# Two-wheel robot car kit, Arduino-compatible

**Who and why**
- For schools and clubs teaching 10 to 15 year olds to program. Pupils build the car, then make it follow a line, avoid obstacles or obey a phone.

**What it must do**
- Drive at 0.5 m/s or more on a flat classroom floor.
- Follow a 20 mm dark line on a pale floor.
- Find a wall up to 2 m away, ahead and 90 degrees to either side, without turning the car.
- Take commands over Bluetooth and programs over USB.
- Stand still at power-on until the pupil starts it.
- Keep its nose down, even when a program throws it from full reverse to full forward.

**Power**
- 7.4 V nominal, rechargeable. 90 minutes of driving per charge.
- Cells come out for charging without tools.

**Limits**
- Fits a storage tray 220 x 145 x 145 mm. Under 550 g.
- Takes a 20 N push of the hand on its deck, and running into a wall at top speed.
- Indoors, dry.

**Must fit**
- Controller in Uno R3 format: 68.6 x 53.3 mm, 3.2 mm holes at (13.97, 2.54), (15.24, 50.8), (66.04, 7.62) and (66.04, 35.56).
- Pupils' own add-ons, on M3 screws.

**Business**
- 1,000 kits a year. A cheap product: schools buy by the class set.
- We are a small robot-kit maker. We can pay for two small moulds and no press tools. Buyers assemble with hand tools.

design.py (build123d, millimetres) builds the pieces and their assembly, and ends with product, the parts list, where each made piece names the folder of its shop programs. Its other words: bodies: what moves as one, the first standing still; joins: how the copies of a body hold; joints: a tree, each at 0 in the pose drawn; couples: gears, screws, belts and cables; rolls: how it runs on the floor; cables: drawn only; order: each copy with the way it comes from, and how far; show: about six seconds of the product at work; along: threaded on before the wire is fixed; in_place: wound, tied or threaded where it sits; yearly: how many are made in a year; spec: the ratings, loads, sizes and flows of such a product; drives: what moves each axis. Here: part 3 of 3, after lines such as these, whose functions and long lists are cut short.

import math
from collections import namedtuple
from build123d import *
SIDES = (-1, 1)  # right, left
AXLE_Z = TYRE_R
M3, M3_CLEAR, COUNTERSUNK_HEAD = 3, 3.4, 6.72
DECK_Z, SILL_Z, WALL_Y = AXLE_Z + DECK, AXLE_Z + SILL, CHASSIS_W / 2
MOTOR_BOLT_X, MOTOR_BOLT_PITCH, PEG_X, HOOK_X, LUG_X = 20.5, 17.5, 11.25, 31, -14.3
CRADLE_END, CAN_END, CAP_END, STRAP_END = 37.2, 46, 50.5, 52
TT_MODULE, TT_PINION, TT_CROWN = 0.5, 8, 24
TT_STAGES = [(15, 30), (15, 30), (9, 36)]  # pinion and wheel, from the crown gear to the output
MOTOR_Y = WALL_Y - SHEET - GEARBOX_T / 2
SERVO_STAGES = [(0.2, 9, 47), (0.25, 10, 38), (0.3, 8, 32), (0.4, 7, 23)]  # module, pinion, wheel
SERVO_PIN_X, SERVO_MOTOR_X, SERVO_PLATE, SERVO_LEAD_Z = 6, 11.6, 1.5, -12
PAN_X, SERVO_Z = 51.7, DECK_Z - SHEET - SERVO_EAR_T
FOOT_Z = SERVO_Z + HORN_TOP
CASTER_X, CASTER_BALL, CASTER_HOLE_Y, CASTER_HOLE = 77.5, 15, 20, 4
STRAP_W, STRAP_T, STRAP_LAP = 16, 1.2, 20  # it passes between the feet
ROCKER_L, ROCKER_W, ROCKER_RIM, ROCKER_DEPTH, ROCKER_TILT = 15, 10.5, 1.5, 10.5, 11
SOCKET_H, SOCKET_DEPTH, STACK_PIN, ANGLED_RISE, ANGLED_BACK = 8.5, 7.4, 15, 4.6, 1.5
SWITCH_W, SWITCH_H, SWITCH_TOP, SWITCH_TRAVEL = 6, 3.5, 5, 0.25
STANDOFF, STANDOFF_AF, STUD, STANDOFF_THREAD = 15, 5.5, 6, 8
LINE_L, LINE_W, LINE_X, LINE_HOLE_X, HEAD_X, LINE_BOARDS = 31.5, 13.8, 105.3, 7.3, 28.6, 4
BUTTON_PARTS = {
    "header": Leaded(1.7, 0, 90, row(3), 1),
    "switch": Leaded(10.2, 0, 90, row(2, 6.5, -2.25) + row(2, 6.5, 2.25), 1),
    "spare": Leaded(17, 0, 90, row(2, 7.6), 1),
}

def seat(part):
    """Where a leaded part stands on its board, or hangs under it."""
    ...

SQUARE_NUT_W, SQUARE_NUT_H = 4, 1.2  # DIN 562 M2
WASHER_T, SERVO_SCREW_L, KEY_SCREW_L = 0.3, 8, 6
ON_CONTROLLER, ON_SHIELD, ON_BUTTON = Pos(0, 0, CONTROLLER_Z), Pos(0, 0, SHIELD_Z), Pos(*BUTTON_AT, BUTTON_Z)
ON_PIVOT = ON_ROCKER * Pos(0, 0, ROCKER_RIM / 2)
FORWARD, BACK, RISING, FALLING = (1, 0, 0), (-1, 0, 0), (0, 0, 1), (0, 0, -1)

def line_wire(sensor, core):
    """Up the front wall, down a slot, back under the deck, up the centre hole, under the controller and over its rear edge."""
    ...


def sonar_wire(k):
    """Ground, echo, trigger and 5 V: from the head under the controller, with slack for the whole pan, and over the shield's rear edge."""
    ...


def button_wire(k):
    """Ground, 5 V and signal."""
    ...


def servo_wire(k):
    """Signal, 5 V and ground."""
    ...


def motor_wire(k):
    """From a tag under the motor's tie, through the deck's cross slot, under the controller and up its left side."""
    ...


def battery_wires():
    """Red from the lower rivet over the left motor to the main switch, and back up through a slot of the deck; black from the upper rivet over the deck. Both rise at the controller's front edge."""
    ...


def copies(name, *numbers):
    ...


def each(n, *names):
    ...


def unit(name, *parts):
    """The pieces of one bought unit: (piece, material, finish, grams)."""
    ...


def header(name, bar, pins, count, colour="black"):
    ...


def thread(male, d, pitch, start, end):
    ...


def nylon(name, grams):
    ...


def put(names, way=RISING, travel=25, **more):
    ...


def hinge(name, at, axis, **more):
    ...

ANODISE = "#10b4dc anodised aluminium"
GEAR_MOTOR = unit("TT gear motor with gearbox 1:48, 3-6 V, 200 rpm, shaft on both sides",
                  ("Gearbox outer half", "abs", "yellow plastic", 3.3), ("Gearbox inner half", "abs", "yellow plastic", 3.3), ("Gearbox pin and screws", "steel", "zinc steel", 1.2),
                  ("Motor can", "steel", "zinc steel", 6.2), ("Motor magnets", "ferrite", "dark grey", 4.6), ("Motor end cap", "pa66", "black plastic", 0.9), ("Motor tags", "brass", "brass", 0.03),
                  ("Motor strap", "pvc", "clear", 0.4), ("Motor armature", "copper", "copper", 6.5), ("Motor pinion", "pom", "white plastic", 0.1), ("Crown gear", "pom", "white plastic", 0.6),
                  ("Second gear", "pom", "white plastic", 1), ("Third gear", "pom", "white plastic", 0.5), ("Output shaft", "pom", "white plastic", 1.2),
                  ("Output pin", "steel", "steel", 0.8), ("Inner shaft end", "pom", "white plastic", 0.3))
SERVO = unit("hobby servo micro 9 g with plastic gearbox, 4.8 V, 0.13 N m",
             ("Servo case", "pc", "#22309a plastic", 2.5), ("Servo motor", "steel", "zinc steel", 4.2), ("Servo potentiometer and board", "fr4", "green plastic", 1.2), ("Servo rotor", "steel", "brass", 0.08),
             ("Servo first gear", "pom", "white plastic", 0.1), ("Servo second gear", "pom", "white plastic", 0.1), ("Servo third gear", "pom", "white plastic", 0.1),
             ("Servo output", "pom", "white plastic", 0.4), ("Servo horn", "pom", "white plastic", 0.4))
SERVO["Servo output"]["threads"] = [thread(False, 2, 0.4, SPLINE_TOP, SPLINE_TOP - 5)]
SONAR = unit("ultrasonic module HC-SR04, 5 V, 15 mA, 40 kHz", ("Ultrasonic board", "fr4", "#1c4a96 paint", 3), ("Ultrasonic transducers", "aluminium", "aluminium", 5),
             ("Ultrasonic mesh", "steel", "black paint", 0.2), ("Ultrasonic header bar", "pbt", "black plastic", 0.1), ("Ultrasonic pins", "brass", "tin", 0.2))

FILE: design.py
RADIO = unit("Bluetooth serial module HC-05 on ZS-040, 3.6-6 V, 30 mA", ("Radio board", "fr4", "#2f7f9f paint", 2.7), ("Radio sleeve", "pvc", "clear", 0.4),
             ("Radio header bar", "pbt", "black plastic", 0.1), ("Radio pins", "brass", "tin", 0.3))
HOLDER = unit("battery holder 2 x 18650, 77 x 41 x 18, with feet, leads, 7.4 V", ("Battery holder", "pp", "black plastic", 11), ("Battery contacts", "spring steel", "brass", 2))
HOLDER["Battery contacts"]["flexible"] = True
SWITCH = unit("tactile switch 6 x 6 x 5 with steel cover, 12 V 50 mA", ("Switch body", "pa6", "black plastic", 0.2), ("Switch cover", "steel", "tin", 0.05), ("Switch button", "pom", "black plastic", 0.03))
CASTER = unit("ball castor 15, pressed steel, 20 high, two holes 40 apart, 37 g", ("Caster housing", "steel", "zinc steel", 23), ("Caster ball", "bearing steel", "chrome", 13.8))
MAIN_SWITCH = unit("miniature rocker switch KCD11, 15 x 10.5, 1-pole, 3 A", ("Main switch housing", "pa66", "black plastic", 1.4), ("Main switch rocker", "pa66", "black plastic", 0.5))
SERVO_SCREW = {"bought": f"cross pan head screw with collar, M2 x {SERVO_SCREW_L}", "material": "steel", "finish": "zinc steel", "grams": 0.3, "threads": [thread(True, 2, 0.4, 0, -SERVO_SCREW_L)]}
SERVO_NUT = {"bought": "square nut DIN 562 M2", "material": "steel", "finish": "zinc steel", "grams": 0.12, "threads": [thread(False, 2, 0.4, 0, SQUARE_NUT_H)]}
KEY_SCREW = {"bought": f"pan head tapping screw with collar, 2 x {KEY_SCREW_L}", "material": "steel", "finish": "zinc steel", "grams": 0.25, "threads": [thread(True, 2, -0.6, 0, -KEY_SCREW_L)]}
TIE = {"bought": "cable tie 2.5 x 100, nylon, 80 N", "material": "pa66", "finish": "black plastic", "grams": 0.2, "flexible": True}

HANDS = {1: "right", 2: "left"}
TRAIN = [("third gear", "Third gear", PEG_X), ("second gear", "Second gear", 0), ("crown gear", "Crown gear", PEG_X)]  # from the wheel back to the motor
SERVO_TRAIN = [("servo third gear", "Servo third gear-1", SERVO_PIN_X), ("servo second gear", "Servo second gear-1", 0), ("servo first gear", "Servo first gear-1", SERVO_PIN_X), ("servo rotor", "Servo rotor-1", SERVO_MOTOR_X)]
PLUGS_AT = {"line": range(1, 13), "port": range(13, 25), "sonar": range(25, 29), "ping": range(29, 33)}

CONTROLLER_FITTINGS = [copies("Socket 8 way", 1), copies("Socket 8 way", 2), copies("Socket 10 way"), copies("Socket 6 way"), each(1, "Programming header bar", "Programming header pins")]
SHIELD_FITTINGS = [*[each(n, f"Stacking socket {ways} way", f"Stacking pins {ways} way") for ways in (6, 8) for n in (1, 2)],
                   *[each(1, f"{colour} header bar", f"{colour} header pins") for colour in ("White", "Red", "Black", "Fine")],
                   *[each(n, f"Header bar {ways} way", f"Header pins {ways} way") for ways, n in ((3, 1), (3, 2), (4, 1), (5, 1))],
                   copies("Socket 4 way", 1), copies("Socket 4 way", 2), each(1, "Motor terminal", "Motor terminal clamps"), each(1, "Battery terminal", "Battery terminal clamps"), each(1, "Buzzer seal", "Buzzer")]
PLUGGED = [*[(n, f"Angled header pins-{(n + 2) // 3}") for n in PLUGS_AT["line"]], *[(n, ("White", "Red", "Black")[(n - 1) % 3] + " header pins-1") for n in PLUGS_AT["port"]],
           *[(n, "Ultrasonic pins-1") for n in PLUGS_AT["sonar"]], *[(n, "Header pins 4 way-1") for n in PLUGS_AT["ping"]]]


def wheel_couples(n):
    hand = HANDS[n]
    chain = [(f"{hand} wheel", f"Output shaft-{n}"), *[(f"{hand} {body}", f"{piece}-{n}") for body, piece, _ in TRAIN], (f"{hand} rotor", f"Motor pinion-{n}")]
    ratios = [-wheel / pinion for pinion, wheel in TT_STAGES[::-1]] + [SIDES[n - 1] * TT_CROWN / TT_PINION]
    return [{"follows": b[0], "drive": a[0], "ratio": ratio, "between": [b[1], a[1]], "unit": True} for a, b, ratio in zip(chain, chain[1:], ratios)]


def servo_couples():
    chain = [("head", "Servo output-1"), *SERVO_TRAIN]
    return [{"follows": b[0], "drive": a[0], "ratio": -wheel / pinion, "between": [b[1], a[1]], "unit": True} for a, b, (_, pinion, wheel) in zip(chain, chain[1:], SERVO_STAGES[::-1])]


def line_module(n):
    return {"group": f"line module {n}", "steps": [{"put": copies("Line board", n)}, put(each(n, "Trimmer", "Trimmer rotor")), put(each(n, "Angled header bar", "Angled header pins")), put(copies("Optical head", n), FALLING)]}


def wheel_steps(n):
    out = (0, SIDES[n - 1], 0)
    return [{"group": f"{HANDS[n]} wheel", "steps": [{"put": copies("Rim", n)}, put(copies("Tyre", n), out)]}, put([f"@{HANDS[n]} wheel"], out), put(copies("Wheel screw", n), out)]


def motor_steps(n):
    side = SIDES[n - 1]
    return [{"group": f"{HANDS[n]} motor", "steps": [{"put": each(n, *GEAR_MOTOR)}, {"put": copies("Motor tie", n), "in_place": "tied"}]},
            {"put": [f"@{HANDS[n]} motor"], "path": [[0, -side * 9.5, 0], [8, 0, 0], [0, 0, -40]]},
            put(copies("Motor screw", 2 * n - 1, 2 * n), (0, side, 0), 30), put(copies("Motor nut", 2 * n - 1, 2 * n), (0, -side, 0), 6)]


product = {
    "name": "Arduino two-wheel robot car",
    "yearly": 1000,
    "pieces": {
        "Chassis": {"folder": "chassis", "material": "aluminium 5052-H32", "finish": ANODISE},
        "Rim": {"folder": "rim", "material": "ABS", "finish": "white plastic"},
        "Tyre": {"folder": "tyre", "material": "rubber NR", "finish": "black rubber"},
        "Sensor bracket": {"folder": "sensor_bracket", "material": "acrylic", "finish": "#5560f0 plastic"},  # this and the servo's case are tinted and let light through
        "Sensor mount": {"folder": "sensor_mount", "material": "PLA", "finish": "black plastic"},
        "Controller board": {"folder": "controller_board", "material": "FR4", "finish": "#1c3f8c plastic"},
        "Motor shield": {"folder": "motor_shield", "material": "FR4", "finish": "#1c3f8c plastic"},
        "Line board": {"folder": "line_board", "material": "FR4", "finish": "#1c3f8c plastic"},
        "Button board": {"folder": "button_board", "material": "FR4", "finish": "black plastic"},
        **GEAR_MOTOR, **SERVO, **SONAR, **RADIO, **HOLDER, **SWITCH, **MAIN_SWITCH, **CASTER,
        "Cell": {"bought": "protected lithium-ion cell 18650, 3.7 V, 2600 mAh, 18.4 x 68", "material": "steel", "finish": "dark grey plastic", "grams": 47},
        "Cell strap": {"bought": f"hook-and-loop strap {STRAP_W} x 150", "material": "fabric", "finish": "black", "grams": 1.2},
        **unit("trimmer 3362P 10k", ("Trimmer", "pbt", "#2468e0 plastic", 0.3), ("Trimmer rotor", "pbt", "white plastic", 0.02)),
        **unit("reflective sensor TCRT5000", ("Optical head", "pc", "black plastic", 0.3)),

        **unit("active buzzer 5 V, 12 mm", ("Buzzer", "ppo", "black plastic", 1.6), ("Buzzer seal", "paper", "white", 0.02)),
        **header("raised right-angle pin strip 1x3, 2.54 mm", "Angled header bar", "Angled header pins", 3),
        **header("pin strip 2x3, 2.54 mm", "Programming header bar", "Programming header pins", 6),
        **header("pin strip 2x6, 2 mm", "Fine header bar", "Fine header pins", 6),
        **{k: v for colour in ("White", "Red", "Black") for k, v in header(f"pin strip 1x6, 2.54 mm, {colour.lower()}", f"{colour} header bar", f"{colour} header pins", 6, colour.lower()).items()},
        **{k: v for n in (3, 4, 5) for k, v in header(f"pin strip 1x{n}, 2.54 mm", f"Header bar {n} way", f"Header pins {n} way", n).items()},
        **{k: v for n in (6, 8) for k, v in header(f"stacking header 1x{n}, 2.54 mm pitch, {STACK_PIN} mm pins", f"Stacking socket {n} way", f"Stacking pins {n} way", n).items()},
        **{f"Socket {n} way": {"bought": f"socket strip 1x{n}, 2.54 mm, 8.5 high", "material": "pbt", "finish": "black plastic", "grams": round(0.06 * n, 2)} for n in (4, 6, 8, 10)},
        **unit("terminal block, 4 poles, pcb 5.00 mm, 10 A", ("Motor terminal", "pa66", "#2b7de0 plastic", 1), ("Motor terminal clamps", "brass", "tin", 2.4)),
        **unit("terminal block, 2 poles, pcb 5.00 mm, 10 A", ("Battery terminal", "pa66", "#2b7de0 plastic", 0.5), ("Battery terminal clamps", "brass", "tin", 1.2)),
        **unit("jumper wire crimp plug, 1 way, 2.54 mm", ("Jumper plug", "abs", "black plastic", 0.12)),
        **unit("jumper wire crimp plug, 3 way, 2.54 mm", ("Three-way plug", "abs", "black plastic", 0.4)),
        **unit("double-sided foam tape 1.5 mm", ("Foam pad", "foam", "black", 0.01)),
        "Sensor tie": TIE, "Button tie": TIE, "Motor tie": TIE,
        "Standoff": {**nylon(f"male-female hexagon standoff M3 x {STANDOFF} + {STUD}, nylon", 0.45), "threads": [thread(True, M3, 0.5, 0, -STUD), thread(False, M3, 0.5, STANDOFF, STANDOFF - STANDOFF_THREAD)]},
        "Board screw": nylon("ISO7045 M3x8", 0.12),
        "Holder screw": {"bought": "ISO10642 M3x6"}, "Caster screw": {"bought": "ISO7045 M3x5"}, "Wheel screw": {"bought": "TAPPING 2.2x6.5"},
        "Motor screw": {"bought": "ISO7045 M3x25"}, "Motor nut": {"bought": "ISO10511 M3"},
        # The screws of holder and caster and the plain nuts of mount, servo and sensor are locked with a drop of varnish
        "Mount screw": {"bought": "cross pan head screw JIS B 1111, M4 x 12", "material": "steel", "finish": "zinc steel", "grams": 1.6, "threads": [thread(True, 4, 0.7, 0, -12)]},
        "Mount nut": {"bought": "ISO4032 M4"},
        "Servo screw": SERVO_SCREW, "Servo nut": SERVO_NUT, "Key screw": KEY_SCREW, "Horn screw": {"bought": "ISO7045 M2x8"}, "M2 washer": {"bought": "ISO7089 M2"},
        "Sensor screw": {"bought": "ISO7045 M1.6x8"}, "Sensor nut": {"bought": "ISO4032 M1.6"},
        "Sensor washer": {"bought": "washer 1.7 x 4 x 0.3", "material": "steel", "finish": "zinc steel", "grams": 0.02},
    },
    "bodies": {
        "frame": ["Chassis-1"],
        **{f"{hand} wheel": each(n, "Output shaft", "Output pin", "Inner shaft end", "Rim", "Tyre", "Wheel screw") for n, hand in HANDS.items()},
        **{f"{hand} {body}": copies(piece, n) for n, hand in HANDS.items() for body, piece, _ in TRAIN},
        **{f"{hand} rotor": each(n, "Motor armature", "Motor pinion") for n, hand in HANDS.items()},
        "head": [*each(1, "Servo output", "Servo horn", "Sensor bracket", "Horn screw", "Key screw", "M2 washer", *SONAR), *copies("Jumper plug", *PLUGS_AT["sonar"]),
                 *[c for n in (1, 2) for c in each(n, "Sensor washer", "Sensor screw", "Sensor nut")]],
        **{body: [copy] for body, copy, _ in SERVO_TRAIN},
        "caster": ["Caster ball-1"],
        "button": ["Switch button-1"],
        "main switch": ["Main switch rocker-1"],
    },
    "joins": [
        *[[f"Tyre-{n}", f"Rim-{n}", "snap"] for n in HANDS],  # the beads are pulled over the band and spring in behind it; the tyre stays stretched and drives by its own tension
        *[[fitting[-1], "Controller board-1", "solder"] for fitting in CONTROLLER_FITTINGS],
        *[[fitting[-1], "Motor shield-1", "solder"] for fitting in SHIELD_FITTINGS],
        *[[*fitting, "press"] for fitting in CONTROLLER_FITTINGS + SHIELD_FITTINGS if " pins" in fitting[-1]],
        *[[part, f"Line board-{n}", "solder"] for n in range(1, 5) for part in each(n, "Trimmer", "Optical head", "Angled header pins")],
        ["Angled header pins-5", "Button board-1", "solder"], ["Switch body-1", "Button board-1", "solder"],
        # Sockets and plugs hold by their spring contacts and pull off by hand
        ["Stacking pins 8 way-1", "Socket 8 way-1", "press"], ["Stacking pins 8 way-2", "Socket 10 way-1", "press"],
        ["Stacking pins 6 way-1", "Socket 6 way-1", "press"], ["Stacking pins 6 way-2", "Socket 8 way-2", "press"], ["Radio pins-1", "Socket 4 way-1", "press"],
        *[[f"Jumper plug-{n}", pins, "press"] for n, pins in PLUGGED],
        ["Three-way plug-1", "Angled header pins-5", "press"], ["Three-way plug-2", "Header pins 3 way-1", "press"], ["Three-way plug-3", "Header pins 3 way-2", "press"],
        *[[f"Sensor tie-{(n + 1) // 2}", f"Line board-{n}", "tie"] for n in range(1, 5)], *[[f"Sensor tie-{n}", "Sensor mount-1", "tie"] for n in (1, 2)],
        ["Button tie-1", "Chassis-1", "tie"], *[[f"Motor tie-{n}", f"Motor can-{n}", "tie"] for n in HANDS],
        *[[f"Foam pad-{n}", other, "glue"] for n in (1, 2) for other in ("Chassis-1", "Button board-1")],  # the tape's own adhesive; it keeps the solder tails off the deck
        *[[f"Cell-{n}", "Battery holder-1", "snap"] for n in (1, 2)], *[["Cell strap-1", held, "tie"] for held in ("Battery holder-1", "Cell-1", "Cell-2")],
        ["Main switch housing-1", "Chassis-1", "snap"],
    ],
    "joints": [
        *[hinge(f"{hand} wheel", (0, SIDES[n - 1] * MOTOR_Y, AXLE_Z), (0, 1, 0)) for n, hand in HANDS.items()],
        hinge("head", (PAN_X, 0, FOOT_Z), RISING, range=[-90, 90]),
        hinge("caster", (CASTER_X, 0, CASTER_BALL / 2), (0, 1, 0)),  # the ball turns every way
        {"name": "button", "type": "slide", "on": "frame", "moves": "button", "at": list((ON_BUTTON * seat(BUTTON_PARTS["switch"]) * Pos(0, 0, SWITCH_TOP)).position), "axis": list(FALLING), "range": [0, SWITCH_TRAVEL]},  # the switch's own dome returns it
        hinge("main switch", ON_PIVOT.position, FALLING, range=[0, 2 * ROCKER_TILT]),
        *[hinge(f"{hand} {body}", (x, SIDES[n - 1] * MOTOR_Y, AXLE_Z), (0, 1, 0)) for n, hand in HANDS.items() for body, _, x in TRAIN],
        *[hinge(f"{hand} rotor", (CRADLE_END, SIDES[n - 1] * MOTOR_Y, AXLE_Z), FORWARD) for n, hand in HANDS.items()],
        *[hinge(body, (PAN_X + x, 0, DECK_Z), RISING) for body, _, x in SERVO_TRAIN],
    ],
    "couples": [*wheel_couples(1), *wheel_couples(2), *servo_couples()],
    "rolls": {"along": list(FORWARD), "wheels": [["right wheel", "Tyre-1"], ["left wheel", "Tyre-2"], ["caster", "Caster ball-1"]]},
    "drives": [  # the gear motors are rated at 6 V and the servo at 4.8 V; behind the 6 V converter and the bridge the motors get at least 5.5 V from cells at 7.4 V
        *[{"joint": f"{hand} wheel", "by": each(n, "Motor can", "Motor armature"), "rated": 0.02, "peak": 0.078, "speed": 1200, "brake": False} for n, hand in HANDS.items()],
        {"joint": "head", "by": ["Servo motor-1", "Servo rotor-1"], "rated": 0.045, "peak": 0.13, "speed": 500, "brake": False},
    ],
    # Rails: VM, 7.4 V from the two cells, 1.2 A at the drives' rated load and 2.8 A with all three stalled, by the red lead through the main switch and by the black lead to the shield's battery terminal,
    #   through its resettable fuse and a transistor that blocks reversed cells, and on to VIN; each cell has its own protection, and comes out to be charged;
    #   5 V, 0.2 A, from the controller's regulator, for the processor, sensors and radio; 5 V, 70 mA, from the shield's regulator, for its logic, the button and the buzzer;
    #   5 V, 0.7 A at peak, from the shield's 2 A step-down converter, for the servo alone;
    #   6 V, 2 A at peak, from the shield's 3 A step-down converter, for the motors' bridges; on low cells it passes their voltage straight on, less 0.2 V at most.
    # Right and left motor: MOSFET bridges A and B (D10, D12 and D11, D13), 1 A each at peak with 0.5 V lost at most, by the black and white leads to the four-way terminal; a resettable fuse for each holds 0.4 A and opens from 0.8 A.
    # Pan servo: D9, by its orange, red and brown lead. Ultrasonic module: D7 and D8, by the four-core ribbon.
    # Line sensors: A3 to A0, each by a yellow (5 V), green (ground) and blue (signal) jumper. Radio: D0 and D1, in its socket; it is unplugged to load a program. Buzzer: D4.
    # Start and stop button: by its three-core lead to a latch on the shield, which cuts both bridges and the servo's supply whatever the program does, and is off at power-on; D2 reads the latch.
    # There is no brake, encoder or fan. The program ramps the wheels at 3 m/s2 at most, so that the caster stays down when they reverse.
    "cables": [*[line_wire(sensor, core) for sensor in range(LINE_BOARDS) for core in range(3)], *map(sonar_wire, range(4)), *map(button_wire, range(3)),
               *map(servo_wire, range(3)), *map(motor_wire, range(4)), *battery_wires()],
    "order": [
        {"put": ["Chassis-1"]},
        put(copies("Standoff", 1, 2, 3, 4)),
        {"put": each(1, *[name for name in SERVO if name != "Servo horn"]), "path": [[0, 0, -9], [-4, 0, 0], [0, 0, -3], [-6, 0, 0], [0, 0, -40]]},
        put(copies("Servo screw", 1, 2)), {"put": copies("Servo nut", 1, 2), "path": [[0, 0, -18], [-5, 0, 0], [0, 0, -30]]},
        put(each(1, *CASTER), FALLING), put(copies("Caster screw", 1, 2), FALLING),
        *motor_steps(1), *motor_steps(2),
        put(each(1, *MAIN_SWITCH), (0, 1, 0)),
        put(each(1, *HOLDER), BACK), put(copies("Holder screw", 1, 2), BACK),
        {"group": "nose", "steps": [{"put": ["Sensor mount-1"]}, *[step for n in range(1, 5) for step in (line_module(n), put([f"@line module {n}"]))],
                                    {"put": copies("Sensor tie", 1, 2), "in_place": "tied"}, *[put(copies("Jumper plug", *PLUGS_AT["line"][k::3]), BACK) for k in range(3)]]},
        put(["@nose"], FORWARD, 40),
        *[step for n in (1, 2) for step in (put(copies("Mount screw", n), (0, SIDES[n - 1], 0)), put(copies("Mount nut", n), (0, -SIDES[n - 1], 0), 6.6))],
        put(copies("Foam pad", 1, 2)),
        {"group": "button module", "steps": [{"put": ["Button board-1"]}, put(each(1, *SWITCH)), put(each(5, "Angled header bar", "Angled header pins")), put(["Three-way plug-1"], BACK)]},
        put(["@button module"]), {"put": ["Button tie-1"], "in_place": "tied"},
        {"group": "controller", "steps": [{"put": ["Controller board-1"]}, *map(put, CONTROLLER_FITTINGS)]},
        put(["@controller"]), put(copies("Board screw", 1, 2, 3)),
        {"group": "shield", "steps": [{"put": ["Motor shield-1"]}, *map(put, SHIELD_FITTINGS)]},
        put(["@shield"]),
        *[put(copies("Jumper plug", n)) for n in (*PLUGS_AT["port"], *PLUGS_AT["ping"])], put(copies("Three-way plug", 2, 3)), put(each(1, *RADIO)),
        {"group": "head", "steps": [{"put": ["Sensor bracket-1"]}, put(["Servo horn-1"], FALLING), put(["Key screw-1"]),
                                    put(each(1, *SONAR), BACK), put(copies("Sensor washer", 1, 2), FORWARD), put(copies("Sensor screw", 1, 2), FORWARD), put(copies("Sensor nut", 1, 2), BACK)]},
        put(["@head"]), put(["M2 washer-1"], travel=20), put(["Horn screw-1"], travel=20), *[put(copies("Jumper plug", n), FALLING, 10) for n in PLUGS_AT["sonar"]],
        *wheel_steps(1), *wheel_steps(2),
        put(copies("Cell", 1), BACK), put(copies("Cell", 2), BACK), {"put": ["Cell strap-1"], "in_place": "tied"},
    ],
    "show": [
        {"move": {"main switch": 2 * ROCKER_TILT}, "seconds": 0.2}, {"move": {"button": SWITCH_TRAVEL}, "seconds": 0.2}, {"move": {"button": 0}, "seconds": 0.2},
        {"move": {"roll": 200}, "seconds": 1.6},
        {"move": {"head": 85}, "seconds": 0.7}, {"move": {"head": -85}, "seconds": 1.2}, {"move": {"head": 0}, "seconds": 0.7},
        {"move": {"roll": 0}, "seconds": 1.6},
    ],
    "spec": {"size": [194, 128, 128], "grams": 475, "volts": 7.4},
}
